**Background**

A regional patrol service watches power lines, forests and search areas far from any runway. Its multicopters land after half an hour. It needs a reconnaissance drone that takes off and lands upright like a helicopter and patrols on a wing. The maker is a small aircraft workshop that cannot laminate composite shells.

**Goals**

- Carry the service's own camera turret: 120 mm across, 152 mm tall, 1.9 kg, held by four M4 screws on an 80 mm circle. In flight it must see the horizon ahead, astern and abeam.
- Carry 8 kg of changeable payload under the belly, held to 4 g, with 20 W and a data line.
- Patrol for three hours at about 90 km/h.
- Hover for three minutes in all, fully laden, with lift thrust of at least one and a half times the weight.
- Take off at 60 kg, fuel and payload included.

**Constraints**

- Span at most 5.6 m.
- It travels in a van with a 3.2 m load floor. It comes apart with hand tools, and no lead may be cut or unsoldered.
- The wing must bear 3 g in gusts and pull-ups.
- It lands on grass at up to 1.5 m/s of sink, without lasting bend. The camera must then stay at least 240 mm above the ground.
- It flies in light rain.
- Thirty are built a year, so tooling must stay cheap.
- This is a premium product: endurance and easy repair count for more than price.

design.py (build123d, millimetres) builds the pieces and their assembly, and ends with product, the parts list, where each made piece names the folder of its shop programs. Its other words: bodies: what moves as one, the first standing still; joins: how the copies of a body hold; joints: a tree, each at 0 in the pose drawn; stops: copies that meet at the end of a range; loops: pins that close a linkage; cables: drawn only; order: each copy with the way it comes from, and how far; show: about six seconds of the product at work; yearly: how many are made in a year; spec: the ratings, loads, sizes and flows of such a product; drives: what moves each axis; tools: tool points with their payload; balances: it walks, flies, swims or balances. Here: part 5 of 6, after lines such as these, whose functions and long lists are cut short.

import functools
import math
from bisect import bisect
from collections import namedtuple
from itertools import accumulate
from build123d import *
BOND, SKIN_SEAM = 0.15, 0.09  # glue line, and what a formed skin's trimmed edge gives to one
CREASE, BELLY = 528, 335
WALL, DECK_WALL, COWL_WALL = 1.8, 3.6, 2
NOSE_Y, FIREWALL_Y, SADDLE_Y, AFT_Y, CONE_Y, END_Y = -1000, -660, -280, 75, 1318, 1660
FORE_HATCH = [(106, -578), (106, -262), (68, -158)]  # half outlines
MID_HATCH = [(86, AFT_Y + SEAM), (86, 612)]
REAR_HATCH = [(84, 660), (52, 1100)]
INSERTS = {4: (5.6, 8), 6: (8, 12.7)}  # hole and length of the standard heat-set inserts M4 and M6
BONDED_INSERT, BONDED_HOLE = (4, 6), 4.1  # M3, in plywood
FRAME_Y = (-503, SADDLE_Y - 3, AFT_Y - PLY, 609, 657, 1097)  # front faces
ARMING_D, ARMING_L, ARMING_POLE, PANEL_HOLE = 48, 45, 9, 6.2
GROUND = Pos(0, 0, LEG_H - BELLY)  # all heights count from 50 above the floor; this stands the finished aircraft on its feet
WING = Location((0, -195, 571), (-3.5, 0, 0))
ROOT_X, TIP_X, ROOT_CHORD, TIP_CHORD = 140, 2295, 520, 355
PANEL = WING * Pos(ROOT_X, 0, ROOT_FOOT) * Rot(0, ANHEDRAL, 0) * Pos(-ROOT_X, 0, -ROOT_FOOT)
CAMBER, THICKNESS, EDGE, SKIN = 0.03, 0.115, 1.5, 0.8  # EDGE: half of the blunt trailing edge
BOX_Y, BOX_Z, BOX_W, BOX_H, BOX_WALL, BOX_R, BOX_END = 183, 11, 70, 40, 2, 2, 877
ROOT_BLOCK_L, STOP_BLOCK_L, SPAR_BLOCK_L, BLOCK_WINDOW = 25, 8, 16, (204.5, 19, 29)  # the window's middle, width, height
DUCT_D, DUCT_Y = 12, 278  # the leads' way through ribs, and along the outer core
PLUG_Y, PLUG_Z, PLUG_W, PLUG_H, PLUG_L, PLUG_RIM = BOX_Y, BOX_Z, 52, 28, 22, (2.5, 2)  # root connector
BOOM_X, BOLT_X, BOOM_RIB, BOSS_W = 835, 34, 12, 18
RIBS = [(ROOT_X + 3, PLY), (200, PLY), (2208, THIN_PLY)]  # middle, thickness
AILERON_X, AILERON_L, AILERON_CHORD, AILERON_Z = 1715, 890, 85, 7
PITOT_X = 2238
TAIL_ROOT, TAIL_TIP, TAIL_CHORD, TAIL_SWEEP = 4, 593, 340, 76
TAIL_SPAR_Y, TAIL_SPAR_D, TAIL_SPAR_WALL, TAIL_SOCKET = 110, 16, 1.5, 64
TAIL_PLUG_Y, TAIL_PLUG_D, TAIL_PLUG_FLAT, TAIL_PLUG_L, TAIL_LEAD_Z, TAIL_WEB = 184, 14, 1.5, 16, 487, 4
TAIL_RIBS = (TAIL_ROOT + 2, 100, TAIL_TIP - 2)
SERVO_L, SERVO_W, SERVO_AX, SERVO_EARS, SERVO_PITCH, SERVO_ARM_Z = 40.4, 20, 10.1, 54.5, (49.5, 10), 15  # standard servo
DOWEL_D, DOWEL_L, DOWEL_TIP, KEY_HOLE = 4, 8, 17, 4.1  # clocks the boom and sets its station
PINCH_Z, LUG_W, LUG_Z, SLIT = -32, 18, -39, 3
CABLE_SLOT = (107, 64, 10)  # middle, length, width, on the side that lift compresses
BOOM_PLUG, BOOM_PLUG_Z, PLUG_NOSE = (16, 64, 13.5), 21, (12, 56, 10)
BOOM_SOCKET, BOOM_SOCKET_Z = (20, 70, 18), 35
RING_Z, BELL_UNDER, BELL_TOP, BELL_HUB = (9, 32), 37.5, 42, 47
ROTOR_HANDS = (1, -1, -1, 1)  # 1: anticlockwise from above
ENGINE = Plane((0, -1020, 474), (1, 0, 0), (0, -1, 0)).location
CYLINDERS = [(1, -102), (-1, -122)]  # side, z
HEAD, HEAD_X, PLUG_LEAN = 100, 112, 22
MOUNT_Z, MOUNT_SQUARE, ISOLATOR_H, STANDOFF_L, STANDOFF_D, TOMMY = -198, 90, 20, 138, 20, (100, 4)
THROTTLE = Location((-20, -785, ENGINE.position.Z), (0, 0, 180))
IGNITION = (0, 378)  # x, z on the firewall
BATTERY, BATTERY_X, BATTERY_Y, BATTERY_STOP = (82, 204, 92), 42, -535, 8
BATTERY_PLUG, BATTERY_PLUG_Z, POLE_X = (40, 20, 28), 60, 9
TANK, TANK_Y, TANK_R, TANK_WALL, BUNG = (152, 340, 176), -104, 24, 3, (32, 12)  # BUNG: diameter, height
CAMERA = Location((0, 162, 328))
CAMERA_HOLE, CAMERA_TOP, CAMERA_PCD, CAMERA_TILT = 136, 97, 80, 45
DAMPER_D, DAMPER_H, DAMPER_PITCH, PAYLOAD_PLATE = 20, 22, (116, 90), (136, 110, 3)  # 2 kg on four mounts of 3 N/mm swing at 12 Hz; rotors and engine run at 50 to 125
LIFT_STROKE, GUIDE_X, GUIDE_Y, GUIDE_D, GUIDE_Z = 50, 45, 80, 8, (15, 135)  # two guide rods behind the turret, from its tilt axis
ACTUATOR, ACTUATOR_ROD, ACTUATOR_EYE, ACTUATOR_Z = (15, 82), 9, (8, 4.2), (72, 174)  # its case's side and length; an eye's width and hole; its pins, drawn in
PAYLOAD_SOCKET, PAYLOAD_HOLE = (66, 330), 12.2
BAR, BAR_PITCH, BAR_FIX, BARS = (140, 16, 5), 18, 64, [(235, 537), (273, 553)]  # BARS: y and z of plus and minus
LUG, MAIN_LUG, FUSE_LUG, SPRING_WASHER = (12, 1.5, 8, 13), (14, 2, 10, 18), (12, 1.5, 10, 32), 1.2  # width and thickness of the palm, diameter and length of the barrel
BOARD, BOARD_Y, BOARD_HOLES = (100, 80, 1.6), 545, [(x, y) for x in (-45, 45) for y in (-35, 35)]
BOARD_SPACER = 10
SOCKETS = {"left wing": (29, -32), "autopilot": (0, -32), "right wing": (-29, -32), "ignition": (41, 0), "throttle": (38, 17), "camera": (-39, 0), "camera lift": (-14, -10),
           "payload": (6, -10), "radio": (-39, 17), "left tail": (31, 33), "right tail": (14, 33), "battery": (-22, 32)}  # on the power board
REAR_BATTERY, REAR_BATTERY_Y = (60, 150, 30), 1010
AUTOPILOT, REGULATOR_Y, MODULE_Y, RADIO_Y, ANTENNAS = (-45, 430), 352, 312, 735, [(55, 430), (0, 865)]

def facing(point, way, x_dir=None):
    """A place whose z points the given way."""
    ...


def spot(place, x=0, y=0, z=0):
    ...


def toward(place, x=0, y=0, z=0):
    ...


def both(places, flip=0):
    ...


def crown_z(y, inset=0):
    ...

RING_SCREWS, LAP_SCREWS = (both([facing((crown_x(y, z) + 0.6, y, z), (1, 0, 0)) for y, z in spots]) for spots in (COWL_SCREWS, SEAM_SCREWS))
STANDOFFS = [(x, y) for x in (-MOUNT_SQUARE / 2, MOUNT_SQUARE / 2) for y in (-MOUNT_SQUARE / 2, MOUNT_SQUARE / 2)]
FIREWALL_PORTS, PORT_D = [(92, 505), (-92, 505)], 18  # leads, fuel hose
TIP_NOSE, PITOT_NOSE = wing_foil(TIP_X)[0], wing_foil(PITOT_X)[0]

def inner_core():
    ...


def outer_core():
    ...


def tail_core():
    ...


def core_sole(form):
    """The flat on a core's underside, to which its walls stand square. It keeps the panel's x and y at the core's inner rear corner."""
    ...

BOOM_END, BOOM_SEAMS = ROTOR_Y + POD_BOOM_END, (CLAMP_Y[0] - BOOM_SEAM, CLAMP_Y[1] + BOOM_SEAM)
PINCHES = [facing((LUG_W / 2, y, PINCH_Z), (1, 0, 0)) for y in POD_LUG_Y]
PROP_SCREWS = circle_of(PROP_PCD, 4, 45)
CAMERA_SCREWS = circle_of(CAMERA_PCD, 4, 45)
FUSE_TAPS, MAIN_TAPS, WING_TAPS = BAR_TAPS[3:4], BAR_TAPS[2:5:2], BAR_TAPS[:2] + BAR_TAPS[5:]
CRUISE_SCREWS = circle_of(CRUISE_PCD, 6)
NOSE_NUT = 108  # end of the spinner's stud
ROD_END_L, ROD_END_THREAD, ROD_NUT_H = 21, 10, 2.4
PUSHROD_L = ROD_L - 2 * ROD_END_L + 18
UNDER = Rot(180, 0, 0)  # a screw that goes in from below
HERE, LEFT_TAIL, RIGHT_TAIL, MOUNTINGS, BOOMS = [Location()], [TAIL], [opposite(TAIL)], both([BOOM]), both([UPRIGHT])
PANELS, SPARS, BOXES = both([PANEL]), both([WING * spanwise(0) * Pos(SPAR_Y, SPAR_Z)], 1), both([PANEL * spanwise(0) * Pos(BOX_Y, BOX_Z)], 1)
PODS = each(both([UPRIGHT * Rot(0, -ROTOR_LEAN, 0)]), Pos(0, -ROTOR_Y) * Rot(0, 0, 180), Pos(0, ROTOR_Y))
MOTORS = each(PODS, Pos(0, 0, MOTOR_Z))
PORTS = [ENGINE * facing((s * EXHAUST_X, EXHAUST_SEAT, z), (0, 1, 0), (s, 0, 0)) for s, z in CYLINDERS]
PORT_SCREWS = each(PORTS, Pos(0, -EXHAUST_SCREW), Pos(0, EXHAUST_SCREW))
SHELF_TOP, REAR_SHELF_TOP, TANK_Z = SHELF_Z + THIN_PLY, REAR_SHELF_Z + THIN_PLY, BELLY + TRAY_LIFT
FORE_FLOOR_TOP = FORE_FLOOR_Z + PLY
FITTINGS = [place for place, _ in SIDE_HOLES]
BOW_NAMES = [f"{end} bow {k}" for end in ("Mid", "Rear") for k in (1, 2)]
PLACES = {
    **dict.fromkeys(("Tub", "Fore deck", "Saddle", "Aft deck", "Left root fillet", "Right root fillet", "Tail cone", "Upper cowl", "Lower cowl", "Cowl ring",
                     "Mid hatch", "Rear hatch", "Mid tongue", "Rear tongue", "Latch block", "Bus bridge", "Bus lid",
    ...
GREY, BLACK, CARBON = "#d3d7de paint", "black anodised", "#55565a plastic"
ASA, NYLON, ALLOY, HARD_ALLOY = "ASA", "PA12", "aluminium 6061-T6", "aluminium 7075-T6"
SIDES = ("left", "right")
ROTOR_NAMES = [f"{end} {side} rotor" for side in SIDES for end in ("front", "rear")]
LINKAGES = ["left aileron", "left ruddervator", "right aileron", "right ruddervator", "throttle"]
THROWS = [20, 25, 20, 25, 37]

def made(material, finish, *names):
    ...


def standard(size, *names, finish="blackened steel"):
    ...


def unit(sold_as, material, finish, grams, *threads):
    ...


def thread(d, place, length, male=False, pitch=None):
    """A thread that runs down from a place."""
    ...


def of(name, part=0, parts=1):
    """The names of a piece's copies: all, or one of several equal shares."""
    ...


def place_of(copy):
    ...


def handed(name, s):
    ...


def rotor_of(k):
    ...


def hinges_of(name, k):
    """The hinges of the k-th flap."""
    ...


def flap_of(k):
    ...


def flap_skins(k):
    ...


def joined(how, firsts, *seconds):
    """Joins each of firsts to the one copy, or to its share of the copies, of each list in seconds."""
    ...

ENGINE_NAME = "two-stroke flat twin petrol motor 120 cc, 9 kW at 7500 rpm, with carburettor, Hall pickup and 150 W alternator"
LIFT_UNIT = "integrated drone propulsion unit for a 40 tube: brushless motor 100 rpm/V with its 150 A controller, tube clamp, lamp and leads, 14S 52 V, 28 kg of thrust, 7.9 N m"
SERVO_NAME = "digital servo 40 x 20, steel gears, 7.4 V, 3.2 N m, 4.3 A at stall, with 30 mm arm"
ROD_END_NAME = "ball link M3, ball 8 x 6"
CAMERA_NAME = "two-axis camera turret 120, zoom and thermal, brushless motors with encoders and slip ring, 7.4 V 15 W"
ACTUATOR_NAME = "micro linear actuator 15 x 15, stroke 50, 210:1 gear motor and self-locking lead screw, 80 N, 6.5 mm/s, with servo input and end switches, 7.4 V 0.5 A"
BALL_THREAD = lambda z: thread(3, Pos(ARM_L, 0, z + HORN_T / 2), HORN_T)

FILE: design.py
PIECES = {
    **made(ASA, GREY, "Tub", "Aft deck", "Mid hatch", "Rear hatch",
           *(f"{side} {half} {surface} skin" for side in ("Left", "Right") for half in ("upper", "lower") for surface in ("wing", "tail")),
           *(f"{half} {flap} skin" for half in ("Upper", "Lower") for flap in ("aileron", "ruddervator"))),
    **made(NYLON, GREY, "Fore deck", "Fore hatch", "Saddle", "Left root fillet", "Right root fillet", "Tail cone", "Upper cowl", "Lower cowl", "Left tip cap", "Right tip cap", "Servo cover", "Tank tray"),
    **made(NYLON, "light grey plastic", "Cowl ring", "Mid tongue", "Rear tongue", "Latch block", "Bus bridge", "Bus lid", "Cable boot", "Pitot mount", "Throttle mount", "Root block", "Stop block",
           "Inner spar block", "Outer spar block", "Left socket carrier", "Right socket carrier", "Lift tower", "Turret carriage",
           *(f"{side} {surface} servo frame" for side in ("Left", "Right") for surface in ("wing", "tail"))),
    **made("plywood", "birch", "Firewall", "Upper longeron", "Battery floor", "Battery stop", "Equipment shelf", "Rear shelf", "Leg frame", "Front leg plate", "Rear leg plate", "Front leg web", "Rear leg web",
           *BOW_NAMES, *(name for name in PLACES if name.startswith(("Frame", "Wing rib", "Tail rib")))),
    **made("spruce", "spruce", "Lower longeron", "Mid stringer", "Rear stringer"),
    **made("spruce", GREY, "Aileron", "Ruddervator", "Wing hinge spar", "Tail hinge spar"),
    **made("foam", "#a9c6dd plastic", "Left inner core", "Left outer core", "Right inner core", "Right outer core", "Tail core"),
    **made(HARD_ALLOY, "aluminium", "Root lever", "Joiner rib", "Inner boom rib", "Outer boom rib", "Wing lock pin", "Tail lock pin"),
    **made(HARD_ALLOY, GREY, "Boom joiner", "Front leg", "Rear leg"),
    **made(HARD_ALLOY, BLACK, "Boom clamp"),
    **made(ALLOY, BLACK, "Clamp cap", "Washer plate", "Rotor washer", "Horn"),
    **made(ALLOY, "aluminium", "Standoff", "Firewall bush", "Payload plate", "Nut strip", "Hard point"),
    **made("stainless steel 304", "#8d8672 stainless steel", "Exhaust pipe", "Exhaust flange"),
    **made("HDPE", "white plastic", "Fuel tank"),
    **made("copper", "tin", "Bus bar"),
    **made("copper", "copper", "Exhaust gasket"),
    **made("FR4", "green", "Power board"),
    "Wing joiner": unit("ground carbon wing tube 32 x 5 x 880", "carbon fibre", CARBON, 580),
    "Box spar": unit("roll-wrapped carbon rectangular tube 70 x 40 x 2, two thirds of its plies at +-45 degrees and the rest lengthwise, 737 long", "carbon fibre", CARBON, 480),
    "Outer spar": unit("roll-wrapped carbon tube 30 x 2, 1310 long", "carbon fibre", CARBON, 357),
    "Tail spar": unit("roll-wrapped carbon tube 16 x 1.5, 645 long", "carbon fibre", CARBON, 68),
    "Front boom": unit("roll-wrapped carbon tube 40 x 1.5, ground and painted, 819 long", "carbon fibre", GREY, 230),
    "Rear boom": unit("roll-wrapped carbon tube 40 x 1.5, ground and painted, 635 long", "carbon fibre", GREY, 178),
    "Joiner sleeve": unit("glass-epoxy socket tube for a 32 wing tube, 33.2 x 32.1, 280 long", "glass fibre", "#c9cf9e plastic", 30),
    "Wing sleeve": unit("glass-epoxy socket tube for a 32 wing tube, 33.2 x 32.1, 310 long", "glass fibre", "#c9cf9e plastic", 33),
    "Joiner buffer": unit("self-adhesive sponge rubber disc 30 x 3", "foam EPDM", "black rubber", 0.4),
    **{name: unit("self-adhesive sponge rubber P-strip 15 wide, bead 3 high, cut to length", "foam EPDM", "black rubber", grams) for name, grams in (("Mid hatch seal", 12), ("Rear hatch seal", 10))},
    **{name: unit("self-adhesive aluminised glass heat-shield tape, 500 C", "glass fibre", "blackened steel", 3) for name in ("Left heat shield", "Right heat shield")},
    "Anticlockwise rotor": unit("carbon propeller 34 x 11.5, anticlockwise", "carbon fibre", "#8a898b plastic", 240),
    "Clockwise rotor": unit("carbon propeller 34 x 11.5, clockwise", "carbon fibre", "#8a898b plastic", 240),
    "Cruise propeller": unit("carbon propeller 28 x 12", "carbon fibre", "black plastic", 260),
    "Spinner cone": unit("carbon spinner cone 102", "carbon fibre", "black plastic", 70),
    "Spinner backplate": unit("spinner backplate 102", "aluminium", BLACK, 85),
    "Propeller washer": unit("propeller washer 46 x 4, six holes", "aluminium", "aluminium", 16),
    "Engine": unit(ENGINE_NAME, "aluminium", "aluminium", 2090, *(thread(6, Pos(x, y, MOUNT_Z + 20), 20) for x, y in STANDOFFS),
                   *(thread(5, ENGINE.inverse() * place, 12) for place in PORT_SCREWS),
                   *(thread(10, ENGINE.inverse() * place, 12) for place in PLACES["Spark plug"])),
    "Crankshaft": unit(ENGINE_NAME, "steel", "steel", 690, *(thread(5, Pos(x, y, 0), 16) for x, y in CRUISE_SCREWS), thread(5, Pos(0, 0, NOSE_NUT), 16)),
    "Throttle spindle": unit(ENGINE_NAME, "steel", "zinc steel", 12, BALL_THREAD(0)),
    "Spark plug": unit("spark plug CM-6 with shielded cap", "steel", "stainless steel", 45, thread(10, Pos(), 9, True)),
    "Ignition box": unit("twin capacitor ignition 7.4 V 1.2 A", "aluminium", "aluminium", 190),
    "Isolator": unit("rubber buffer mount 25 x 20 M6, two studs 18 mm", "steel", "black rubber", 31, thread(6, Pos(), 18, True), thread(6, Pos(0, 0, ISOLATOR_H) * UNDER, 18, True)),
    "Damper": unit("silicone gel vibration mount 20 x 22 M4, 3 N/mm, two tapped holes", "steel", "black rubber", 12, thread(4, Pos(0, 0, DAMPER_H), 6), thread(4, UNDER, 6)),
    "Pod": unit(LIFT_UNIT, "aluminium", BLACK, 520, *(thread(4, pinch * Pos(0, 0, -(LUG_W + SLIT) / 2), (LUG_W - SLIT) / 2) for pinch in PINCHES)),
    "Motor stator": unit(LIFT_UNIT, "steel", "copper", 640),
    "Motor bell": unit(LIFT_UNIT, "aluminium", BLACK, 350, *(thread(4, Pos(x, y, BELL_HUB), BELL_HUB - BELL_UNDER) for x, y in PROP_SCREWS)),
    "Lamp cap": unit(LIFT_UNIT, "PC", "#f03c14 plastic", 8),
    "Firewall grommet": unit("rubber sleeve grommet for an 18 hole, bore 12", "rubber NBR", "black rubber", 2),
    "Boom plug": unit("keyed blind-mate hybrid plug 64 x 16 with face seal, snap-in crimp contacts, 4 x 150 A and four signal pins", "PA6", "black plastic", 32),
    "Boom socket": unit("keyed right-angle hybrid socket 70 x 20, floating contacts, 4 x 150 A and four signal pins", "PA6", "black plastic", 42),
    "Servo case": unit(SERVO_NAME, "aluminium", "black plastic", 62),
    "Servo output": unit(SERVO_NAME, "aluminium", BLACK, 4, BALL_THREAD(SERVO_ARM_Z)),
    "Rod end": unit(ROD_END_NAME, "steel", "blackened steel", 4.5, thread(3, Pos(0, 0, ROD_END_THREAD - ROD_END_L), ROD_END_THREAD)),
    "Rod end ball": unit(ROD_END_NAME, "steel", "steel", 1.5),
    "Fixed hinge leg": unit("pinned hinge point 5 x 34", "PA6", "white plastic", 0.5),
    "Moving hinge leg": unit("pinned hinge point 5 x 34", "PA6", "white plastic", 0.5),
    "Pitot probe": unit("pitot-static probe 6 x 110 with airspeed sensor, CAN driver and terminator, 5 V", "aluminium", "aluminium", 14),
    "Root socket": unit("keyed hybrid socket 52 x 28 with rim, floating contacts, 4 x 150 A and 12 pins of 8 A", "PA6", "black plastic", 50),
    "Root plug": unit("keyed hybrid plug 52 x 28 with guide pins, 4 x 150 A and 12 pins of 8 A", "PA6", "black plastic", 48),
    "Tail socket": unit("keyed round socket 14 with flat, three pins, 5 A", "PA6", "black plastic", 3),
    "Tail plug": unit("keyed round plug 14 with flat, three pins, 5 A", "PA6", "black plastic", 3),
    "Lift battery": unit("lithium polymer pack 14S 51.8 V 10 Ah 30 C with protection, thermistor, CAN monitor and socket", "plastic", "#27354f plastic", 3080),
    "Battery plug": unit("keyed battery plug, two 12 mm sprung pins for 300 A and four data pins", "brass", "black plastic", 60),
    "Avionics battery": unit("lithium polymer pack 2S 7.4 V 10 Ah with protection and thermistor", "plastic", "#27354f plastic", 480),
    **{name: unit("hook-and-loop strap 25", "fabric", "black fabric", 20) for name in ("Battery strap", "Tank strap", "Avionics strap")},
    "Tank bung": unit("expanding petrol tank bung 25 with dip tube 193 and flat strainer, three nipples and a roll-over valve in its vent", "rubber NBR", "black rubber", 45),
    "Level probe": unit("capacitive petrol level probe 6 x 168, 5 V", "aluminium", "aluminium", 25),
    "Probe grommet": unit("petrol tank grommet for a 12 hole and a 6 tube", "rubber NBR", "black rubber", 1),
    "Fuel fitting": unit("bulkhead fuel fitting M6 with plug", "aluminium", "aluminium", 5, thread(6, Pos(), 8, True, 0.75)),
    "Vent fitting": unit("bulkhead vent fitting M6, open", "aluminium", "aluminium", 4, thread(6, Pos(), 8, True, 0.75)),
    "Arming socket": unit("four-pole arming socket 48, 60 V 2 x 300 A, with current sensors", "PA6", "black plastic", 130),
    "Arming plug": unit("anti-spark arming plug 60 V with two links, each with a slow 300 A fuse", "PA6", "black plastic", 110),
    "Power module": unit("fused step-down module 60 V to 5 V 3 A with voltage sensor", "aluminium", BLACK, 30),
    "Kill switch": unit("toggle switch M6, on-off, 3 A", "steel", "chrome", 5, thread(6, Pos(0, 0, 8), 8, True, 0.75)),
    "Cable lug": unit("crimp cable lug 10 mm2 M5", "copper", "tin", 5),
    "Main lug": unit("crimp cable lug 25 mm2 M5", "copper", "tin", 10),
    "Tap fuse": unit("insulated fuse holder with M5 ring tongue and ceramic fuse 5 x 20, 2 A 125 V DC", "brass", "black plastic", 9),
    "Autopilot": unit("autopilot with two inertial units, barometer and CAN ports, 5 V 3 W", "aluminium", "#d2691e plastic", 150),
    "Compass": unit("three-axis compass with CAN driver and terminator, 5 V 0.2 W", "plastic", "black plastic", 12),
    "Payload socket": unit("panel socket M12 A-coded, four pins of 4 A, with seal and cap", "brass", "chrome", 14, thread(12, Pos(0, 0, 12), 12, True, 1)),
    "Lift actuator": unit(ACTUATOR_NAME, "plastic", "black plastic", 32),
    "Lift actuator rod": unit(ACTUATOR_NAME, "aluminium", "aluminium", 8),
    "Guide rod": unit("hardened and ground stainless linear shaft 8 h6 x 120", "stainless steel 420", "stainless steel", 47),
    "Guide bush": unit("linear ball bush 8 x 15 x 45, long, 431 N", "bearing steel", "steel", 31),
    "Charge regulator": unit("three-phase rectifier and lithium charge regulator 8.4 V 12 A", "aluminium", BLACK, 130),
    "Radio": unit("data and video radio 7.4 V 8 W with stub antenna", "aluminium", "aluminium", 160),
    "Satellite antenna": unit("satellite receiver with antenna, 5 V 0.5 W", "plastic", "black plastic", 60),
    "Camera base": unit(CAMERA_NAME, "aluminium", "dark grey paint", 480, *(thread(4, Pos(x, y, CAMERA_TOP), 9) for x, y in CAMERA_SCREWS)),
    "Camera yoke": unit(CAMERA_NAME, "aluminium", GREY, 560),
    "Camera ball": unit(CAMERA_NAME, "aluminium", GREY, 880),
    "Hatch screw": unit("knurled thumb screw M4 x 10, head 9, with nylon patch", "stainless steel", "stainless steel", 7, thread(4, Pos(), 10, True)),
    "Wing lock screw": unit("knurled thumb screw M5 x 45, head 13, with nylon patch", "steel", "black plastic", 12, thread(5, Pos(), 45, True)),
    "Eye bolt": unit("hanging eye with M6 x 10 shank and nylon patch, 19 across", "stainless steel", "stainless steel", 14, thread(6, Pos(), 10, True)),
    "Board spacer": unit("brass board pillar 10 long, tapped M3 through", "brass", "brass", 1.6, thread(3, Pos(0, 0, BOARD_SPACER), BOARD_SPACER)),

    "Bow insert": unit("grooved threaded bush M3, 4 x 6, for bonding with epoxy", "brass", "brass", 0.3, thread(3, Pos(), BONDED_INSERT[1])),
    "Tee nut": unit("round-base tee nut M6 x 9 for bonding, flange 19, steel", "mild steel", "zinc steel", 3.8, thread(6, Pos(0, 0, 1.3), 9)),
    "Boom washer": unit("large or penny washer ISO7093 M5, 15 x 1, zinc steel", "steel", "zinc steel", 1.2),
    "Lug spring washer": unit("spring lock washer M5, DIN 127 B, 5.1 x 9.2 x 1.2", "spring steel", "zinc steel", 0.4),
    "Exhaust spring washer": unit("spring lock washer M5, DIN 127 B, 5.1 x 9.2 x 1.2, stainless A4", "stainless steel 316", "stainless steel", 0.4),
    **standard(f"ROD M3x{PUSHROD_L}", "Pushrod", finish="stainless steel"),
    **standard("INSERT M3x4", "Cowl insert", finish="brass"),
    "Hatch insert": unit("knurled heat-set insert M4 x 8, 6.3 over the knurl, for a 5.6 hole", "brass", "brass", 0.9, thread(4, Pos(), INSERTS[4][1])),
    "Eye insert": unit("knurled heat-set insert M6 x 12.7, 8.7 over the knurl, for an 8 hole", "brass", "brass", 2.6, thread(6, Pos(), INSERTS[6][1])),
    **standard(f"ISO2338 {DOWEL_D}x{DOWEL_L}", "Clamp dowel", finish="stainless steel"),
    **standard("ISO10511 M4", "Actuator nut", finish="zinc steel"),
    **standard("ISO4032 M3", "Rod nut", finish="stainless steel"),
    **standard("ISO4035 M6x0.75", "Fitting nut", "Switch nut", finish="zinc steel"),  # each on the toothed washer that comes with its fitting or switch
    **standard("ISO4035 M12x1", "Socket nut", finish="zinc steel"),
    **standard("ISO7380 M3x6", "Board screw, thread lock", finish="stainless steel"),
    **standard("ISO7380 M3x8", "Spacer screw, thread lock", finish="stainless steel"),
    **standard("ISO7380 M3x10", "Cowl screw, thread lock"),
    **standard("ISO7380 M3x20", "Edge screw, nylon patch", finish=GREY),
    **standard("ISO7380 M4x8", "Damper screw, thread lock"),
    **standard("ISO7380 M4x10", "Camera screw, thread lock"),
    **standard("ISO7380 M4x16", "Hard point screw, thread lock"),
    **standard("ISO7380 M4x12", "Tray screw, nylon patch", finish="stainless steel"),
    **standard("ISO7380 M6x20", "Leg bolt, nylon patch"),
    **standard("ISO4762 M3x10", "Ball screw, thread lock"),
    **standard("ISO4762 M4x16", "Pod screw, thread lock"),
    **standard("ISO4762 M4x20", "Rotor screw, thread lock"),
    **standard("ISO4762 M4x30", "Actuator bolt", finish="zinc steel"),
    **standard("ISO4762 M5x8", "Lug screw", finish="zinc steel"),
    **standard("ISO4762 M5x16", "Exhaust screw", "Clamp screw, thread lock"),
    **standard("ISO4762 M5x30", "Tail lock screw, thread lock"),
    **standard("ISO4762 M5x35", "Spinner bolt, thread lock"),
    **standard("ISO4762 M5x50", "Propeller bolt, thread lock", "Rear boom bolt, nylon patch"),
    **standard("ISO4762 M5x70", "Front boom bolt, nylon patch"),
    **standard("ISO7380 M6x30", "Firewall bolt, thread lock"),
    **standard("TAPPING 2.2x6.5", "Hinge screw", finish="stainless steel"),
    **standard("TAPPING 2.9x9.5", "Servo screw", "Servo cover screw", finish="stainless steel"),
    **standard("TAPPING 3.5x13", "Firewall screw", "Bar screw", "Lid screw", finish="zinc steel"),
}


# ---- what moves
def hinge(name, on, place, axis, throw=None):
    return {"name": name, "type": "hinge", "on": on, "moves": name, "at": list(spot(GROUND * place)), "axis": list(toward(place, *axis)), **({"range": list(throw)} if throw else {})}


X, Y, Z = (1, 0, 0), (0, 1, 0), (0, 0, 1)
BODIES = {"airframe": of("Tub")}
JOINTS, LOOPS, DRIVES = [], [], []
for k, name in enumerate(ROTOR_NAMES):
    BODIES[name] = rotor_of(k) + [copy for piece in ("Motor bell", "Rotor washer", "Rotor screw, thread lock") for copy in of(piece, k, 4)]
    JOINTS.append(hinge(name, "airframe", MOTORS[k], (0, 0, ROTOR_HANDS[k])))
    DRIVES.append({"joint": name, "by": of("Motor stator", k, 4) + of("Motor bell", k, 4), "rated": 7.9, "peak": 11.4, "speed": 30000})

BODIES["propeller"] = [copy for piece in ("Crankshaft", "Spinner backplate", "Cruise propeller", "Propeller washer", "Propeller bolt, thread lock", "Spinner cone", "Spinner bolt, thread lock") for copy in of(piece)]
JOINTS.append(hinge("propeller", "airframe", ENGINE, Z))
DRIVES.append({"joint": "propeller", "by": ["Engine-1", "Crankshaft-1"], "rated": 11.7, "peak": 13, "speed": 45000})

for k, (name, throw) in enumerate(zip(LINKAGES, THROWS)):
    balls, screws, ends = (of(piece, k, 5) for piece in ("Rod end ball", "Ball screw, thread lock", "Rod end"))
    servo, rod = f"{name} servo", f"{name} rod"
    way = -1 if k in (2, 3) else 1
    BODIES[servo] = of("Servo output", k, 5) + [balls[0], screws[0]]
    BODIES[rod] = of("Pushrod", k, 5) + of("Rod nut", k, 5) + ends
    BODIES[name] = flap_of(k) + [balls[1], screws[1]] + (of("Horn", k, 4) + hinges_of("Moving hinge leg", k) + flap_skins(k) if k < 4 else [])
    axis = toward(PLACES["Servo output"][k], z=way)
    pin = lambda place: facing(spot(place), axis)
    JOINTS += [hinge(servo, "airframe", pin(PLACES["Servo output"][k]), Z, (-throw, throw)), hinge(rod, servo, pin(place_of(ends[0])), Z),
               hinge(name, "airframe", pin(place_of(flap_of(k)[0])), Z, (-throw - 1, throw + 1))]
    LOOPS.append({"between": [rod, name], "at": list(spot(GROUND * place_of(ends[1]))), "axis": list(axis)})
    DRIVES.append({"joint": servo, "by": of("Servo case", k, 5) + of("Servo output", k, 5), "rated": 1.6, "peak": 3.2, "speed": 400})

BODIES["camera lift"] = ["Actuator bolt-1", "Actuator nut-1", *(copy for piece in ("Turret carriage", "Guide bush", "Lift actuator rod", "Damper", "Damper screw, thread lock", "Payload plate",
                                                                                    "Camera screw, thread lock", "Camera base") for copy in of(piece))]
BODIES |= {"camera pan": of("Camera yoke"), "camera tilt": of("Camera ball")}
JOINTS += [hinge("camera lift", "airframe", PLACES["Lift actuator"][0], (0, 0, -1), (0, LIFT_STROKE)) | {"type": "slide"},
           hinge("camera pan", "camera lift", CAMERA, Z), hinge("camera tilt", "camera pan", CAMERA, X, (-20 - CAMERA_TILT, 90 - CAMERA_TILT))]
STOPS = [{"joint": "camera lift", "at": end, "between": ["Lift actuator rod-1", "Lift actuator-1"]} for end in (0, LIFT_STROKE)]
DRIVES += [{"joint": "camera lift", "by": ["Lift actuator-1", "Lift actuator rod-1"], "rated": 40, "peak": 80, "speed": 6.5, "brake": True},
           {"joint": "camera pan", "by": ["Camera base-1", "Camera yoke-1"], "rated": 0.4, "peak": 0.8, "speed": 60},
           {"joint": "camera tilt", "by": ["Camera yoke-1", "Camera ball-1"], "rated": 0.4, "peak": 0.8, "speed": 60}]

# ---- what holds
# Glue is a flexible methacrylate on ASA and nylon, and epoxy on the cores, the carbon tubes and elsewhere; its line and the anodising keep carbon and aluminium apart
FRAMES = [f"Frame {k + 1}-1" for k in range(len(FRAME_Y))]
BOWS, FLOORS = [f"{name}-1" for name in BOW_NAMES], of("Battery floor") + of("Equipment shelf") + of("Rear shelf")
LEG_PLATES, LEG_WEBS = of("Front leg plate") + of("Rear leg plate"), [of("Front leg web"), of("Rear leg web")]
BAY_FRAMES = [of("Firewall") + FRAMES[:1], FRAMES[3:5] + of("Leg frame")]
JOINS = [
    *joined("glue", of("Tub"), FRAMES, FLOORS, of("Firewall"), of("Lower longeron"), of("Upper longeron"), of("Leg frame"), LEG_PLATES),
    *joined("glue", of("Tub"), of("Arming socket"), of("Nut strip"), of("Hard point")),
    *joined("press", of("Arming socket"), of("Arming plug")),  # sprung pins that a hand pulls out
    *joined("glue", of("Tub"), of("Fore deck"), of("Saddle"), of("Aft deck"), of("Tail cone")),
    *(join for copy in of("Lower longeron") for join in joined("glue", [copy], FRAMES[:5], of("Firewall"), of("Leg frame"), LEG_PLATES)),
    *(join for copy in of("Upper longeron") for join in joined("glue", [copy], FRAMES, of("Firewall"), of("Bus bridge"), BOWS, of("Saddle"), of("Fore deck"), of("Aft deck"))),
    *(join for floor, k in zip(FLOORS, (0, 2, 4)) for join in joined("glue", [floor], FRAMES[k:k + 2])),
    *joined("glue", of("Battery floor"), of("Firewall"), of("Battery stop"), LEG_WEBS[0]),
    *joined("glue", of("Rear shelf"), of("Leg frame")),
    *joined("glue", LEG_PLATES, of("Tee nut"), LEG_WEBS[0] + LEG_WEBS[1]),
    *(join for plate, webs, frames in zip(LEG_PLATES, LEG_WEBS, BAY_FRAMES) for copy in (plate, *webs) for join in joined("glue", [copy], frames)),
    *(join for k in (0, 1) for join in joined("glue", FRAMES[k + 1:k + 2], of("Hard point")[k::2])),
    *joined("press", of("Firewall"), of("Firewall grommet")),
    *joined("press", of("Lift battery"), of("Battery plug")),  # sprung pins that a hand pulls out
    *joined("glue", of("Tail cone"), of("Tail socket")),
    *joined("glue", of("Aft deck"), FRAMES[3:], BOWS, of("Left root fillet"), of("Right root fillet"), of("Tail cone"), of("Mid hatch seal"), of("Rear hatch seal")),
    *joined("glue", of("Saddle"), FRAMES[1:3], of("Joiner sleeve"), of("Root socket"), of("Left root fillet"), of("Right root fillet")),
    *joined("glue", of("Firewall"), of("Fore deck"), of("Cowl ring")),
    *joined("glue", FRAMES[4:5], of("Latch block")),
    *(join for end in ("Mid", "Rear") for join in joined("glue", of(f"{end} hatch"), of(f"{end} tongue"), of(f"{end} stringer"))),
    *(join for k, copy in enumerate(BOWS) for join in joined("glue", [copy], of("Bow insert", k // 2, 2)[k % 2::2])),
    # The knurled inserts are melted in with a hot tip
    *joined("press", of("Saddle"), of("Hatch insert")[:2], of("Eye insert")),
    *joined("press", of("Latch block"), of("Hatch insert")[2:]),
    *joined("press", of("Cowl ring"), of("Cowl insert")[:len(RING_SCREWS)]),
    *joined("press", of("Lower cowl"), of("Cowl insert")[len(RING_SCREWS):]),
    *joined("glue", of("Upper cowl"), of("Left heat shield"), of("Right heat shield")),
    *joined("glue", of("Firewall"), of("Firewall bush")),
    *joined("press", of("Probe grommet"), of("Fuel tank"), of("Level probe")),
    *joined("press", of("Fuel tank"), of("Tank bung")),  # it slips in, and its own screw swells it by a fifth behind the neck
    *joined("weld", of("Exhaust flange"), of("Exhaust pipe")),
    # The straps close by hook and loop
    *joined("tie", of("Tank strap"), of("Fuel tank")),
    *(join for copy in of("Battery strap") for join in joined("tie", [copy], of("Lift battery"))),
    *joined("tie", of("Avionics strap"), of("Avionics battery")),
    # The avionics and the actuator's case stick on foam tape, which damps them and peels off
    *joined("glue", of("Equipment shelf"), of("Autopilot"), of("Charge regulator"), of("Power module"), of("Satellite antenna")[:1]),
    *joined("glue", of("Rear shelf"), of("Radio"), of("Satellite antenna")[1:]),
    *joined("glue", of("Tub"), of("Compass")),
    *joined("glue", of("Lift tower"), of("Lift actuator")),
    *joined("glue", of("Lift tower"), of("Tub"), of("Lower longeron"), of("Equipment shelf"), of("Guide rod")),
    *joined("glue", of("Turret carriage"), of("Guide bush")),
    *joined("glue", of("Boom joiner"), of("Front boom"), of("Rear boom"), of("Cable boot")),
    *joined("clamp", of("Boom joiner"), of("Boom clamp"), of("Clamp cap")),
    *(join for k, end in enumerate(("Front", "Rear")) for join in joined("clamp", of(f"{end} boom"), of("Pod")[k::2])),
    *joined("glue", of("Pod"), of("Motor stator"), of("Lamp cap")),  # as the unit comes: the stator in a retaining compound for 200 C, the cap in sealant
    *joined("glue", of("Cable boot"), of("Boom plug")),
    *joined("press", of("Boom clamp"), of("Clamp dowel")),
    *joined("glue", of("Pitot mount"), of("Pitot probe"), handed("lower wing skin", 1), handed("upper wing skin", 1)),
]
for s in (0, 1):
    mine = lambda name: of(name, s, 2)
    ribs, tail_ribs = ([mine(f"{kind} rib {k + 1}")[0] for k in range(len(stations_))] for kind, stations_ in (("Wing", RIBS), ("Tail", TAIL_RIBS)))
    box, boom_ribs = mine("Box spar"), mine("Inner boom rib") + mine("Outer boom rib")
    levers, spar_blocks = mine("Root lever") + mine("Joiner rib"), mine("Inner spar block") + mine("Outer spar block")
    cores = handed("inner core", s) + handed("outer core", s)
    for half in ("lower", "upper"):
        JOINS += joined("glue", handed(f"{half} wing skin", s), ribs, boom_ribs, cores, mine("Wing hinge spar"), handed("tip cap", s))
        JOINS += joined("glue", handed(f"{half} tail skin", s), tail_ribs, mine("Tail core"), mine("Tail hinge spar"))
    JOINS += [
        *joined("glue", handed("lower wing skin", s), handed("upper wing skin", s), handed("wing servo frame", s)),
        *joined("glue", handed("lower tail skin", s), handed("upper tail skin", s), handed("tail servo frame", s)),
        *joined("glue", box, ribs[:2], boom_ribs, levers, mine("Root block"), spar_blocks),
        *joined("glue", handed("socket carrier", s), boom_ribs, mine("Boom socket")),
        *joined("glue", cores[:1], box, ribs[1:2], boom_ribs[:1]),
        *joined("glue", cores[1:], mine("Outer spar"), mine("Wing hinge spar"), ribs[2:]),
        *joined("glue", mine("Tail core"), mine("Tail spar"), mine("Tail hinge spar"), tail_ribs[1:]),
        *joined("glue", mine("Outer spar"), spar_blocks),
        *joined("glue", mine("Wing sleeve"), ribs[:2], levers, mine("Stop block")),
        *joined("glue", mine("Stop block"), mine("Joiner buffer")),
        *joined("glue", mine("Root plug"), mine("Root block")),
        *joined("glue", mine("Wing lock pin"), ribs[:2]),
        *joined("glue", mine("Root lever"), ribs[:1], mine("Wing lock pin")),
        *joined("glue", mine("Tail plug"), tail_ribs[:1]),
        *joined("glue", mine("Tail spar"), tail_ribs[:2]),
        *joined("glue", mine("Tail lock pin"), tail_ribs[:2]),
    ]
for k in range(4):
    JOINS += joined("glue", flap_of(k), of("Horn", k, 4), hinges_of("Moving hinge leg", k), flap_skins(k))
    JOINS += joined("glue", of("Tail hinge spar" if k % 2 else "Wing hinge spar", k // 2, 2), hinges_of("Fixed hinge leg", k))


# ---- order of assembly
def back(way):
    return tuple(-v for v in way)


def put(copies_, way=Z, travel=60, frame=None):
    """Steps that bring copies in from a way, given in each copy's own frame or in another; one step for each direction."""
    steps = {}
    for copy in copies_:
        steps.setdefault(tuple(round(v, 4) for v in toward(frame or place_of(copy), *way)), []).append(copy)
    return [{"put": names, "from": list(direction), "travel": travel} for direction, names in steps.items()]


def first(copies_):
    return [{"put": copies_}]


def group(name, steps, frame, way, travel):
    return [{"group": name, "steps": steps}, *put([f"@{name}"], way, travel, frame)]


def tied(copies_):
    return [{"put": copies_, "in_place": "tied"}]


WORLD = Location()


def linkage_steps(k):
    mine = lambda name: of(name, k, 5)
    ends, balls = mine("Rod end"), mine("Rod end ball")
    rod = first(mine("Pushrod")) + put(mine("Rod nut"), Z, 15) + [step for pair in zip(ends, balls) for step in put(pair, Z, 15)]
    way_in = group(f"{LINKAGES[k]} rod", rod, place_of(mine("Ball screw, thread lock")[0]), Z, 12)
    if k == 4:  # between the engine's standoffs
        way_in[1] = {"put": way_in[1]["put"], "path": [[-5, 0, 0], [0, 0, 25], [-160, 0, 0]]}
    return way_in + put(mine("Ball screw, thread lock"), Z, 14)


def flap_steps(k):
    """Hinges, flap, servo and linkage."""
    bay, flap = PLACES["Servo cover"][k], PLACES["Horn"][k]
    servo = first(of("Servo cover", k, 4)) + put(of("Servo case", k, 5) + of("Servo output", k, 5), Z, 60, bay) + put(of("Servo screw", k, 5), Z, 12)
    skinned = first(flap_of(k)) + put(flap_skins(k)[:1], back(Y), 20, flap) + put(flap_skins(k)[1:], Y, 20, flap)
    return [*put(hinges_of("Fixed hinge leg", k) + hinges_of("Moving hinge leg", k), X, 30, flap), *group(f"skinned {LINKAGES[k]}", skinned, flap, X, 100), *put(of("Horn", k, 4), back(Y), 30),
            *group(f"{LINKAGES[k]} servo", servo, bay, back(Z), 50), *put(of("Servo cover screw", k, 4), Z, 15), *linkage_steps(k)]


def wing_steps(s):
    """The ribs are strung on the box spar, and the sleeve and the lock pin go through them level. The cores are laid on from above, and the skins close over all."""
    mine = lambda name: of(name, s, 2)
    rib_ = lambda k: mine(f"Wing rib {k}")
    outer, inner = ((lambda copies_, travel, way=way: put(copies_, way, travel, BOXES[s])) for way in (Z, back(Z)))
    above = lambda copies_, travel: put(copies_, Z, travel, PANELS[s])
    laid = lambda end, form: put(handed(f"{end} core", s), Z, 80, both([PANEL * core_sole(form)])[s])
    sleeve = first(mine("Wing sleeve")) + put(mine("Stop block"), Z, 20) + put(mine("Joiner buffer"), back(Z), 320)
    spar = first(mine("Outer spar")) + [step for end in ("Outer", "Inner") for step in put(mine(f"{end} spar block"), back(Z), 220, PLACES["Outer spar"][s])]
    return [
        *first(mine("Box spar")), *outer(mine("Inner boom rib"), 100), *outer(mine("Outer boom rib"), 30), *group(f"{SIDES[s]} outer spar", spar, BOXES[s], Z, 220),
        *inner(mine("Joiner rib"), 310), *inner(rib_(2), 80), *inner(mine("Root lever"), 50), *inner(rib_(1), 40), *inner(mine("Root block"), 40), *put(mine("Root plug"), Z, 30),
        *group(f"{SIDES[s]} sleeve", sleeve, SPARS[s], back(Z), 320), *put(mine("Wing lock pin"), Z, 90),
        *group(f"{SIDES[s]} boom socket", first(handed("socket carrier", s)) + put(mine("Boom socket"), back(Z), 30), PANELS[s], back(Z), 70),
        *laid("inner", inner_core()), *laid("outer", outer_core()), *outer(rib_(3), 20), *above(mine("Wing hinge spar"), 60),
        *group(f"{SIDES[s]} lower skin", first(handed("lower wing skin", s)) + above(handed("wing servo frame", s) + of("Pitot mount")[:s], 60), PANELS[s], back(Z), 80),
        *above(handed("upper wing skin", s), 80), *outer(handed("tip cap", s), 40), *put(of("Pitot probe")[:s]), *flap_steps(2 * s),
    ]


def tail_steps(s):
    mine = lambda name: of(name, s, 2)
    rib_ = lambda k: mine(f"Tail rib {k}")
    spar, tail = PLACES["Tail spar"][s], (LEFT_TAIL + RIGHT_TAIL)[s]
    return [
        *first(mine("Tail spar")), *put(rib_(2), back(Z), 180, spar), *put(mine("Tail lock pin"), back(Z), 20, spar), *put(rib_(1), back(Z), 80, spar), *put(mine("Tail plug"), back(Z), 30, spar),
        *put(mine("Tail core"), Z, 50, PLACES["Tail core"][s] * core_sole(tail_core())), *put(mine("Tail hinge spar"), Z, 50, tail), *put(rib_(3), Z, 20, spar),
        *group(f"{SIDES[s]} lower tail skin", first(handed("lower tail skin", s)) + put(handed("tail servo frame", s), Z, 50), tail, back(Z), 50),
        *put(handed("upper tail skin", s), Z, 50), *put(mine("Hinge screw"), Z, 12), *flap_steps(2 * s + 1),
    ]


def lift_steps(k):
    """A lift unit slides onto the boom's end, is set to its lean in a jig, and is clamped."""
    mine = lambda name: of(name, k, 4)
    return [*put(mine("Pod") + mine("Motor stator") + mine("Motor bell") + mine("Lamp cap"), Y, 100, PODS[k]), *put(mine("Pod screw, thread lock"), Z, 20)]


def turret_lift_steps():
    """The actuator hangs in the tower and the carriage on its rod; the guide rods go in last and line them up."""
    pinned = lambda k: put(of("Actuator bolt", k, 2), Z, 35) + put(of("Actuator nut", k, 2), Z, 12)
    carriage = [*first(of("Turret carriage")), *put(of("Guide bush"), Z, 50), *put(of("Damper"), Z, 30), *put(of("Payload plate"), Z, 20), *put(of("Damper screw, thread lock"), Z, 12)]
    return [*first(of("Lift tower")), *put(of("Lift actuator") + of("Lift actuator rod"), back(Y), 30), *pinned(1),
            *group("carriage", carriage, CAMERA, back(Y), 40), *pinned(0), *put(of("Guide rod"), Z, 130)]


def boom_steps(s):
    clamps = [step for k in (2 * s, 2 * s + 1) for step in group(f"clamp {k + 1}", first(of("Boom clamp", k, 4)) + put(of("Clamp dowel", k, 4), back(Z), 15), BOOMS[s], Z, 30)]
    return [*first(of("Boom joiner", s, 2)), *put(of("Front boom", s, 2), back(Z), 80), *put(of("Rear boom", s, 2), Z, 80),
            *put(of("Cable boot", s, 2), Z, 30), *put(of("Boom plug", s, 2), Z, 20), *clamps,
            *put(of("Clamp cap", s, 2), back(Y), 30), *put(of("Clamp screw, thread lock", s, 2), Z, 20), *lift_steps(2 * s), *lift_steps(2 * s + 1)]


def hatch_steps(end, y, way, k):
    """The tongue is hooked under the deck, and the hatch swings down onto its pad."""
    name = f"{end} hatch"
    swing = {"turn": {"at": list(spot(GROUND, 0, y, crown_z(y))), "axis": [-way, 0, 0], "angle": 12}, "path": [[0, -26 * way, 5], [0, 0, 100]]}
    if f"{end} tongue" in PLACES:
        steps = [{"group": name.lower(), "steps": first(of(name)) + put(of(f"{end} tongue") + of(f"{end} stringer"), back(Z), 20, WORLD)}, {"put": [f"@{name.lower()}"], **swing},
                 *put(of("Edge screw, nylon patch", k - 1, 2), Z, 25)]
    else:
        steps = [{"put": of(name), **swing}]
    return steps + put(of("Hatch screw")[k:k + 1], Z, 15)


# The cables are laid before the spars' blocks go in and the decks are bonded on
ORDER = [
    *first(of("Lower longeron")), *put(FRAMES[:5], Y, 40), *put(LEG_WEBS[0], back(X), 20), *put(LEG_WEBS[1], X, 110), *put(of("Firewall")), *put(of("Leg frame"), back(Z), 30),
    *put(of("Hard point"), back(Y), 20), *put(of("Hard point screw, thread lock"), Z, 25),
    *group("battery floor", [*first(of("Battery floor")), *put(of("Battery stop")[1:], Z, 20)], WORLD, Z, 230),
    *put(of("Firewall bush"), Z, 15), *put(of("Battery stop")[:1], Z, 130),
    *group("equipment shelf", [*first(of("Equipment shelf")), *put(of("Board spacer"), Z, 20), *put(of("Spacer screw, thread lock"), Z, 12), *put(of("Power board"), Z, 20), *put(of("Board screw, thread lock"), Z, 12),
                               *put(of("Autopilot") + of("Charge regulator") + of("Power module") + of("Satellite antenna")[:1], Z, 40)], WORLD, Z, 230),
    *group("turret lift", turret_lift_steps(), WORLD, Z, 230),
    *put(of("Rear shelf"), Y, 30), *put(FRAMES[5:], back(Z), 30), *put(of("Latch block"), Y, 30), *put(of("Upper longeron"), X, 60),
    *(step for k in (0, 1) for step in group(f"leg plate {k + 1}", first(LEG_PLATES[k:k + 1]) + put(of("Tee nut", k, 2), Z, 12), WORLD, back(Z), 30)),
    *put(of("Tub"), back(Z), 220), *put(of("Nut strip") + of("Compass"), Z, 60), *put(of("Payload socket"), back(Z), 20), *put(of("Socket nut"), Z, 110),
    *put(of("Front leg") + of("Rear leg"), back(Z), 30), *put(of("Leg bolt, nylon patch"), Z, 25),
    *put(of("Fuel fitting") + of("Vent fitting") + of("Arming socket"), Z, 50), *put(of("Fitting nut"), Z, 20),
    {"put": of("Kill switch"), "path": [list(toward(FITTINGS[3], z=-40)), [0, 0, 120]]}, *put(of("Switch nut"), Z, 20),
    *put(of("Bus bridge")), *put(of("Bus bar")), *put(of("Bar screw") + of("Cable lug") + of("Main lug")),
    *(step for k in (0, 1) for name in ("Tap fuse", "Lug spring washer", "Lug screw") for step in put(of(name, k, 2))),
    *put(of("Cowl ring"), back(Y), 30), *put(of("Cowl insert")[:len(RING_SCREWS)], Z, 15), *put(of("Ignition box") + of("Firewall grommet"), Z, 30),
    *group("throttle servo", [*first(of("Throttle mount")), *put(of("Servo case", 4, 5) + of("Servo output", 4, 5), Z, 50, WORLD), *put(of("Servo screw", 4, 5), Z, 12)], THROTTLE, Y, 70),
    *put(of("Firewall screw"), Z, 80),
    *group("engine", [*first(of("Engine") + of("Crankshaft") + of("Throttle spindle")), *put(of("Isolator"), back(Z), 25), *put(of("Standoff"), back(Z), 25)], ENGINE, Z, 100),
    *put(of("Firewall bolt, thread lock"), Z, 30), *linkage_steps(4), *put(of("Upper cowl"), Z, 90), *put(of("Left heat shield") + of("Right heat shield"), Z, 30),
    *put(of("Spark plug"), Z, 20), *put(of("Exhaust gasket"), Z, 40),
    *(step for s in (0, 1) for step in group(f"{SIDES[s]} exhaust", first(of("Exhaust flange", s, 2)) + put(of("Exhaust pipe", s, 2), Z, 10), PORTS[s], Z, 50)),
    *put(of("Exhaust spring washer"), Z, 30), *put(of("Exhaust screw"), Z, 30),
    *group("saddle", [*first(of("Saddle")), *put(of("Joiner sleeve"), Z, 290), *put(of("Root socket") + of("Hatch insert")[:2] + of("Eye insert"), Z, 30), *put(of("Eye bolt"), Z, 15)], WORLD, Z, 120),
    *put(of("Tail cone"), Z, 140), *put(of("Tail socket"), Z, 20), *put(of("Fore deck"), Z, 100), *put(BOWS, Z, 30), *put(of("Bow insert"), Z, 25),
    *group("aft deck", first(of("Aft deck")) + put(of("Mid hatch seal") + of("Rear hatch seal"), back(Z), 30), WORLD, Z, 100), *put(of("Left root fillet") + of("Right root fillet"), Z, 80),
    *put(of("Hatch insert")[2:], Z, 15),
    *(step for s in (0, 1) for step in group(f"{SIDES[s]} tail", tail_steps(s), PLACES["Tail spar"][s], Z, 80)), *put(of("Tail lock screw, thread lock"), Z, 45),
    *put(of("Wing joiner"), Z, 650),
    *(step for s in (0, 1) for step in group(f"{SIDES[s]} wing", wing_steps(s), SPARS[s], Z, 370)), *put(of("Wing lock screw"), Z, 50),
    *(step for s in (0, 1) for step in group(f"{SIDES[s]} boom", boom_steps(s), BOOMS[s], back(Z), 40)),
    *put(of("Washer plate") + of("Boom washer"), Z, 20), *put(of("Front boom bolt, nylon patch") + of("Rear boom bolt, nylon patch"), Z, 120),
    # Through the belly and the hatches, as in service
    *group("tank", [*first(of("Tank tray")), *put(of("Fuel tank"), Z, 40), *put(of("Tank bung") + of("Probe grommet"), Z, 200), *put(of("Level probe"), Z, 180), *tied(of("Tank strap"))], WORLD, back(Z), 220),
    *put(of("Tray screw, nylon patch"), Z, 15),
    *put(of("Bus lid"), Z, 80), *put(of("Lid screw"), Z, 80),
    *put(of("Radio") + of("Satellite antenna")[1:], Z, 160), {"put": of("Avionics battery"), "path": [[0, 0, 25], [0, -120, 0], [0, 0, 140]]}, *tied(of("Avionics strap")),
    *put(of("Camera base") + of("Camera yoke") + of("Camera ball"), back(Z), 110, CAMERA), *put(of("Camera screw, thread lock"), Z, 200),
    *({"put": [pack], "path": [[0, 0, 24], [0, 78, 0], [0, 0, 200]]} for pack in of("Lift battery")), *tied(of("Battery strap")), *put(of("Battery plug"), Z, 20),
    *hatch_steps("Fore", FORE_HATCH[0][1], -1, 0), *hatch_steps("Mid", MID_HATCH[-1][1], 1, 1), *hatch_steps("Rear", REAR_HATCH[-1][1], 1, 2),
    *put(of("Anticlockwise rotor") + of("Clockwise rotor"), Z, 40), *put(of("Rotor washer"), Z, 20), *put(of("Rotor screw, thread lock"), Z, 30),
    *put(of("Spinner backplate"), Z, 120), *put(of("Cruise propeller"), Z, 120), *put(of("Propeller washer"), Z, 90), *put(of("Propeller bolt, thread lock"), Z, 90),
    *put(of("Spinner cone"), Z, 120), *put(of("Spinner bolt, thread lock"), Z, 55),
    *group("lower cowl", first(of("Lower cowl")) + put(of("Cowl insert")[len(RING_SCREWS):], Z, 15), WORLD, back(Z), 200), *put(of("Cowl screw, thread lock"), Z, 15),
    *put(of("Arming plug"), Z, 30),
]
# ---- cables and hoses; only the spark plugs' leads show
# The servos' own plugs, the ties along the frames and the wire round each hose's end are left out
RED, DARK, BRAID, HOSE = "red rubber", "black rubber", "stainless steel", "yellow rubber"
CABLES = []


def cable(d, finish, *corners, bend=0, rides=None):
    """Runs straight from corner to corner, and rounds each with a radius of 3.3 diameters, or of bend in a bundle. Its last corner and its end may ride on a moving body."""
    points = [Vector(corner) for corner in corners]
    ways = [(b - a).normalized() for a, b in zip(points, points[1:])]
    through = [(points[0], ways[0])]
    for corner, before, after in zip(points[1:], ways, ways[1:]):
        lead = max((bend or 3.3 * d) * math.tan(math.radians(before.get_angle(after)) / 2), 2 * d)
        through += [(corner - before * lead, before), (corner + after * lead, after)]
    through.append((points[-1], ways[-1]))
    CABLES.append({"d": d, "finish": finish, "through": [[rides if rides and k >= len(through) - 3 else "airframe", list(point + GROUND.position), list(way)] for k, (point, way) in enumerate(through)]})


def socket(name, height, dx=0):
    """The start of a lead on the power board, and the corner above it."""
    x, y = SOCKETS[name]
    return (x + dx, BOARD_Y + y, SHELF_TOP + BOARD_SPACER + BOARD[2]), (x + dx, BOARD_Y + y, height)


def servo_entry(k):
    """The corner before a servo, and the end of its lead."""
    return [spot(PLACES["Servo case"][k], SERVO_AX - SERVO_L / 2, 3 * (-1 if k in (2, 3) else 1), z) for z in (-52, -26.7)]


LUGS, MAIN_LUGS, FUSE_LUGS = ([(y - 11 - length, z + BAR[2] + d / 2) for y, z in BARS] for _, _, d, length in (LUG, MAIN_LUG, FUSE_LUG))  # y and z of their mouths, plus and minus
POLE_Y, POLE_Z = BATTERY_Y + BATTERY[1] / 2 + BATTERY_PLUG[2], FORE_FLOOR_TOP + BATTERY_PLUG_Z
SOCKET_X, PLUG_X, LOOP_X = ROOT_X - BOND - PLUG_L, ROOT_X + PLUG_L, BOX_END + 30


def along_box(s, aft, z):
    """A lead's way from the root plug through the box spar, behind the outer spar, to where it turns in the outer core."""
    out, first_y, last_y = 1 - 2 * s, PLUG_Y + 7 + aft, BLOCK_WINDOW[0] + 1.2 + aft
    return [spot(WING, out * PLUG_X, first_y, z), *(spot(PANELS[s], out * x, y, z) for x, y in ((250, first_y), (550, last_y), (LOOP_X - aft, last_y)))]


for s, side in enumerate(SIDES):
    out = 1 - 2 * s
    root, wing = ((lambda x, y, z, frame=frame: spot(frame, out * x, y, z)) for frame in (WING, PANELS[s]))
    boom = lambda y, z: spot(BOOMS[s], 0, y, z)
    for finish, (y, z), row in zip((RED, DARK), LUGS, (PLUG_Z - 7, PLUG_Z + 7)):
        for (x, _), pin_y in zip(WING_TAPS[2:], (PLUG_Y - 12, PLUG_Y + 3)):
            cable(6, finish, (out * x, y, z), (out * x, 190, z), (out * x, 130, z + 12), (out * x, 66, z + 12), root(x, pin_y, row), root(SOCKET_X, pin_y, row))
    cable(5, DARK, *socket(f"{side} wing", 470), (out * 84, 440, 500), (out * 84, 140, 516), (out * 84, 80, 545), root(84, PLUG_Y + 19, PLUG_Z), root(SOCKET_X, PLUG_Y + 19, PLUG_Z))
    for way in (-1, 1):  # to the front and to the rear lift unit
        for d, finish, lane in ((6, RED, 1), (3, DARK, 0), (6, DARK, -1)):  # side by side in the spar, one behind the other in the boot, one above the other in the boom
            aft, layer, drop = 4.8 * lane, 3.3 * way, CABLE_SLOT[0] + way * (14 + 7 * lane)
            inlet = lambda x: spot(BOOMS[s], out * x, CABLE_SLOT[0] - aft, BOOM_SOCKET_Z + 11.5 + layer)
            cable(d, finish, *along_box(s, aft, BOX_Z + layer), inlet(LOOP_X - BOOM_X - aft), inlet(BOOM_SOCKET[0] / 2), bend=20)
            cable(d, finish, boom(drop, BOOM_PLUG_Z), boom(drop, 5.5 * lane - 6), boom(way * BOOM_END, 5.5 * lane - 6), bend=20)  # the unit's own leads
    cable(3, DARK, *along_box(s, 0, BOX_Z + 9), wing(LOOP_X + 120, DUCT_Y + 2, BOX_Z + 1), wing(AILERON_X - 84, DUCT_Y + 2, BOX_Z + 1), *servo_entry(2 * s))
    tail = lambda x: spot(PLACES["Tail spar"][s], TAIL_PLUG_Y - TAIL_SPAR_Y, 0, x)
    cable(2.5, DARK, *socket(f"{side} tail", 490), (out * 6.5, 640, 490), tail(-81), tail(TAIL_ROOT - BOND - TAIL_PLUG_L))
    cable(2.5, DARK, tail(TAIL_ROOT + TAIL_PLUG_L), tail(142), *servo_entry(2 * s + 1))
    plug, y = PLACES["Spark plug"][s], spot(ENGINE, z=CYLINDERS[s][1]).Y + HEAD / 2 + 11
    cable(5, BRAID, spot(plug, 0, -12, 52), spot(plug, 0, -34, 52), (out * 146, y, 430), (out * 82, y, 426), (out * 72, -785, 400), (out * 20, -730, IGNITION[1]), (out * 20, FIREWALL_Y - 26, IGNITION[1]))

pitot = lambda x, y, z, frame=PANELS[1]: spot(frame, -x, y, z)
cable(3.5, DARK, *along_box(1, 0, BOX_Z - 9), pitot(LOOP_X + 120, DUCT_Y - 2, BOX_Z - 1), pitot(PITOT_X, DUCT_Y - 2, BOX_Z - 1),
      pitot(PITOT_X, PITOT_NOSE + 70, 0), pitot(PITOT_X, PITOT_NOSE + 39 - SKIN, 0))  # CAN and its own 5 V, twisted and screened

# The packs lie in parallel. Each plus runs through its link in the arming plug, and each minus passes that socket on the inside.
# From there the four mains run as one bundle along the hull's left side, each minus against its plus, so that their fields cancel
MAIN_X, MAIN_PITCH, THIN_Z = 94, 10.5, 500
pole = lambda x, y, out=0: spot(FITTINGS[2], x * ARMING_POLE, y * ARMING_POLE, -ARMING_L - out)
ROUND_SOCKET = [[(POLE_X - BATTERY_X, POLE_Y + 50, 450), (76, POLE_Y + 56, 450), (MAIN_X - MAIN_PITCH, -270, 470)],  # under the plus leads, and over them
                [(POLE_X + BATTERY_X, POLE_Y + 21, POLE_Z), (POLE_X + BATTERY_X + 2, POLE_Y + 62, 508), (MAIN_X - MAIN_PITCH, -276, 483)]]
for k, (tap, _) in enumerate(MAIN_TAPS):
    pack, row = (-BATTERY_X, BATTERY_X)[k], (-1, 1)[k]
    outlet = spot(FITTINGS[2], ARMING_D / 2 - 1, 6.5 * row, 8 - ARMING_L)  # on the socket's aft side
    to_bar = lambda bar: [(MAIN_X - bar * MAIN_PITCH, 104 - 6 * bar, outlet.Z), (36 + tap - 6 * bar, 138 - 8 * bar, 496 + 6 * bar + 16 * k), (tap, 168 - 8 * bar, MAIN_LUGS[bar][1]), (tap, *MAIN_LUGS[bar])]
    cable(10, RED, (pack - POLE_X, POLE_Y, POLE_Z), (pack - POLE_X, pole(-1, row).Y, pole(-1, row).Z), pole(-1, row))
    cable(10, RED, outlet, *to_bar(0))
    cable(10, DARK, (pack + POLE_X, POLE_Y, POLE_Z), *ROUND_SOCKET[k], *to_bar(1))

PORT_X, PORT_Z = FIREWALL_PORTS[0]
PILOT_SOCKET = lambda x, y, height: ((AUTOPILOT[0] + x, AUTOPILOT[1] + y, height), (AUTOPILOT[0] + x, AUTOPILOT[1] + y, SHELF_TOP + 15))
switch = lambda x: (spot(FITTINGS[3], x, 0, -WALL - 12), spot(FITTINGS[3], x, 0, -WALL - 34))
past_tank = lambda out, lane: [(out * 96, y, THIN_Z + 5 * lane) for y in (200, -295)]  # forward, beside the tank
cable(2.5, DARK, *socket("throttle", 500), *past_tank(1, 3), (PORT_X, -480, PORT_Z + 3), (PORT_X, -695, PORT_Z + 3), (PORT_X, -695, ENGINE.position.Z + 3), *servo_entry(4))
cable(3, RED, *socket("ignition", 488), *past_tank(1, 2), (96, -380, THIN_Z + 10), *switch(4)[::-1])
cable(3, RED, *switch(-4), (PORT_X + 2.5, -480, PORT_Z - 2), (PORT_X + 2.5, -681, PORT_Z - 2), (PORT_X + 2.5, -681, IGNITION[1] + 14), (35, -681, IGNITION[1] + 14))
cable(2, DARK, *PILOT_SOCKET(20, -27, 474)[::-1], *past_tank(1, 4), (PORT_X - 3, -480, PORT_Z + 2.5), (PORT_X - 3, -673, PORT_Z + 2.5), (PORT_X - 3, -673, IGNITION[1] - 14), (35, -673, IGNITION[1] - 14))  # engine speed
cable(2, DARK, *PILOT_SOCKET(20, -38, 470)[::-1], past_tank(1, 0)[0], (96, -300, THIN_Z), (74, -312, THIN_Z + 8), pole(0, 2, 12), pole(0, 2))  # the packs' currents

for k, x in enumerate((-BATTERY_X, BATTERY_X)):  # their cells' voltages and temperatures
    cable(2.5, DARK, *PILOT_SOCKET(-20, -38 + 11 * k, 470 + 4 * k)[::-1], past_tank(-1, k - 4)[0], (-96, -340, THIN_Z + 5 * (k - 4)), (x, POLE_Y - 10, THIN_Z + 5), (x, POLE_Y - 10, POLE_Z + BATTERY_PLUG[1] / 2))
probe = lambda y: spot(PLACES["Level probe"][0], 0, y, 6)
cable(2, DARK, probe(12), probe(120), (-30, 90, TANK_Z + TANK[2] + 6), *PILOT_SOCKET(0, -38, 470))
for finish, (y, z), turn, x in zip((RED, DARK), FUSE_LUGS, (184, 178), (-21, -16)):  # each behind its own fuse at the bar, and round the lift's mast
    cable(2, finish, (0, y, z), (0, turn, z), (0, turn, turn + 330), (x, 225, 502), (x, MODULE_Y, 470), (x, MODULE_Y, SHELF_TOP + 14))
cable(3, DARK, (20, MODULE_Y, SHELF_TOP + 14), (20, MODULE_Y, 462), *PILOT_SOCKET(0, -27, 462))
cable(3, DARK, spot(ENGINE, 0, -42, -76), spot(ENGINE, 0, -63, -76), (0, -720, IGNITION[1] + 6), (0, FIREWALL_Y - 26, IGNITION[1] + 6))
for finish, dx in ((DARK, -3.6), (RED, 3.6)):
    x = SOCKETS["battery"][0] + dx
    cable(4, finish, *socket("battery", 505, dx), (x, REAR_BATTERY_Y - 60, 505), (x, REAR_BATTERY_Y - 60, REAR_SHELF_TOP + REAR_BATTERY[2]))
charge = lambda x, z: ((x, REGULATOR_Y, z), (x, REGULATOR_Y, SHELF_TOP + 24))
cable(3.5, DARK, spot(ENGINE, 0, -42, -68), spot(ENGINE, 0, -72, -68), (40, -790, 398), (PORT_X - 2.5, -750, 440), (PORT_X - 2.5, -715, PORT_Z - 2),
      (PORT_X - 2.5, -480, PORT_Z - 2), *past_tank(1, 1)[::-1], *charge(38, 480))
cable(4, RED, *charge(-38, 512)[::-1], (22, REAR_BATTERY_Y - 60, 512), (22, REAR_BATTERY_Y - 60, REAR_SHELF_TOP + REAR_BATTERY[2]))
cable(4, DARK, *socket("radio", 488), (-36, RADIO_Y, 488), (-36, RADIO_Y, REAR_SHELF_TOP + 22))
from_turret = lambda x, y, z: (x, CAMERA.position.Y + y, z)
to_turret = lambda lane, y, *end: [from_turret(-96, 130, THIN_Z + 5 * lane), from_turret(-96, y, THIN_Z + 5 * lane), from_turret(-62, y, 444), from_turret(end[0], y, 478),
                                   spot(CAMERA, *end, CAMERA_TOP)]  # in a loop that rolls with the lift
cable(4, DARK, *socket("camera", 474), (-72, 470, 474), *to_turret(-1, 48, 19, 15), rides="camera lift")
cable(5, DARK, (-20, RADIO_Y, REAR_SHELF_TOP + 22), (-20, RADIO_Y, 494), *to_turret(0.2, 36, 10, 21), rides="camera lift")  # video, by Ethernet
cable(2.5, DARK, *socket("camera lift", 484), *(from_turret(x, y, 484) for x, y in ((-30, 120), (-30, 54), (0, 54), (0, GUIDE_Y - ACTUATOR[0] / 2))))
cable(4, DARK, *socket("payload", 446), (14, 470, 446), (PAYLOAD_SOCKET[0], 380, 450), (*PAYLOAD_SOCKET, 450), (*PAYLOAD_SOCKET, BELLY + 12))
cable(3.5, DARK, *PILOT_SOCKET(-20, 27, 506)[::-1], (-74, 400, 506), (-74, 140, 522), (-74, 80, 540), pitot(74, PLUG_Y + 19, PLUG_Z - 8, WING), pitot(SOCKET_X, PLUG_Y + 19, PLUG_Z - 8, WING))  # CAN, to the airspeed sensor
compass = lambda y: spot(PLACES["Compass"][0], 0, y, 5)
cable(3, DARK, *PILOT_SOCKET(-20, 38, 470)[::-1], (-65, 690, 470), (-42, 900, 482), (-42, 1120, 482), compass(-50), compass(-16))  # CAN
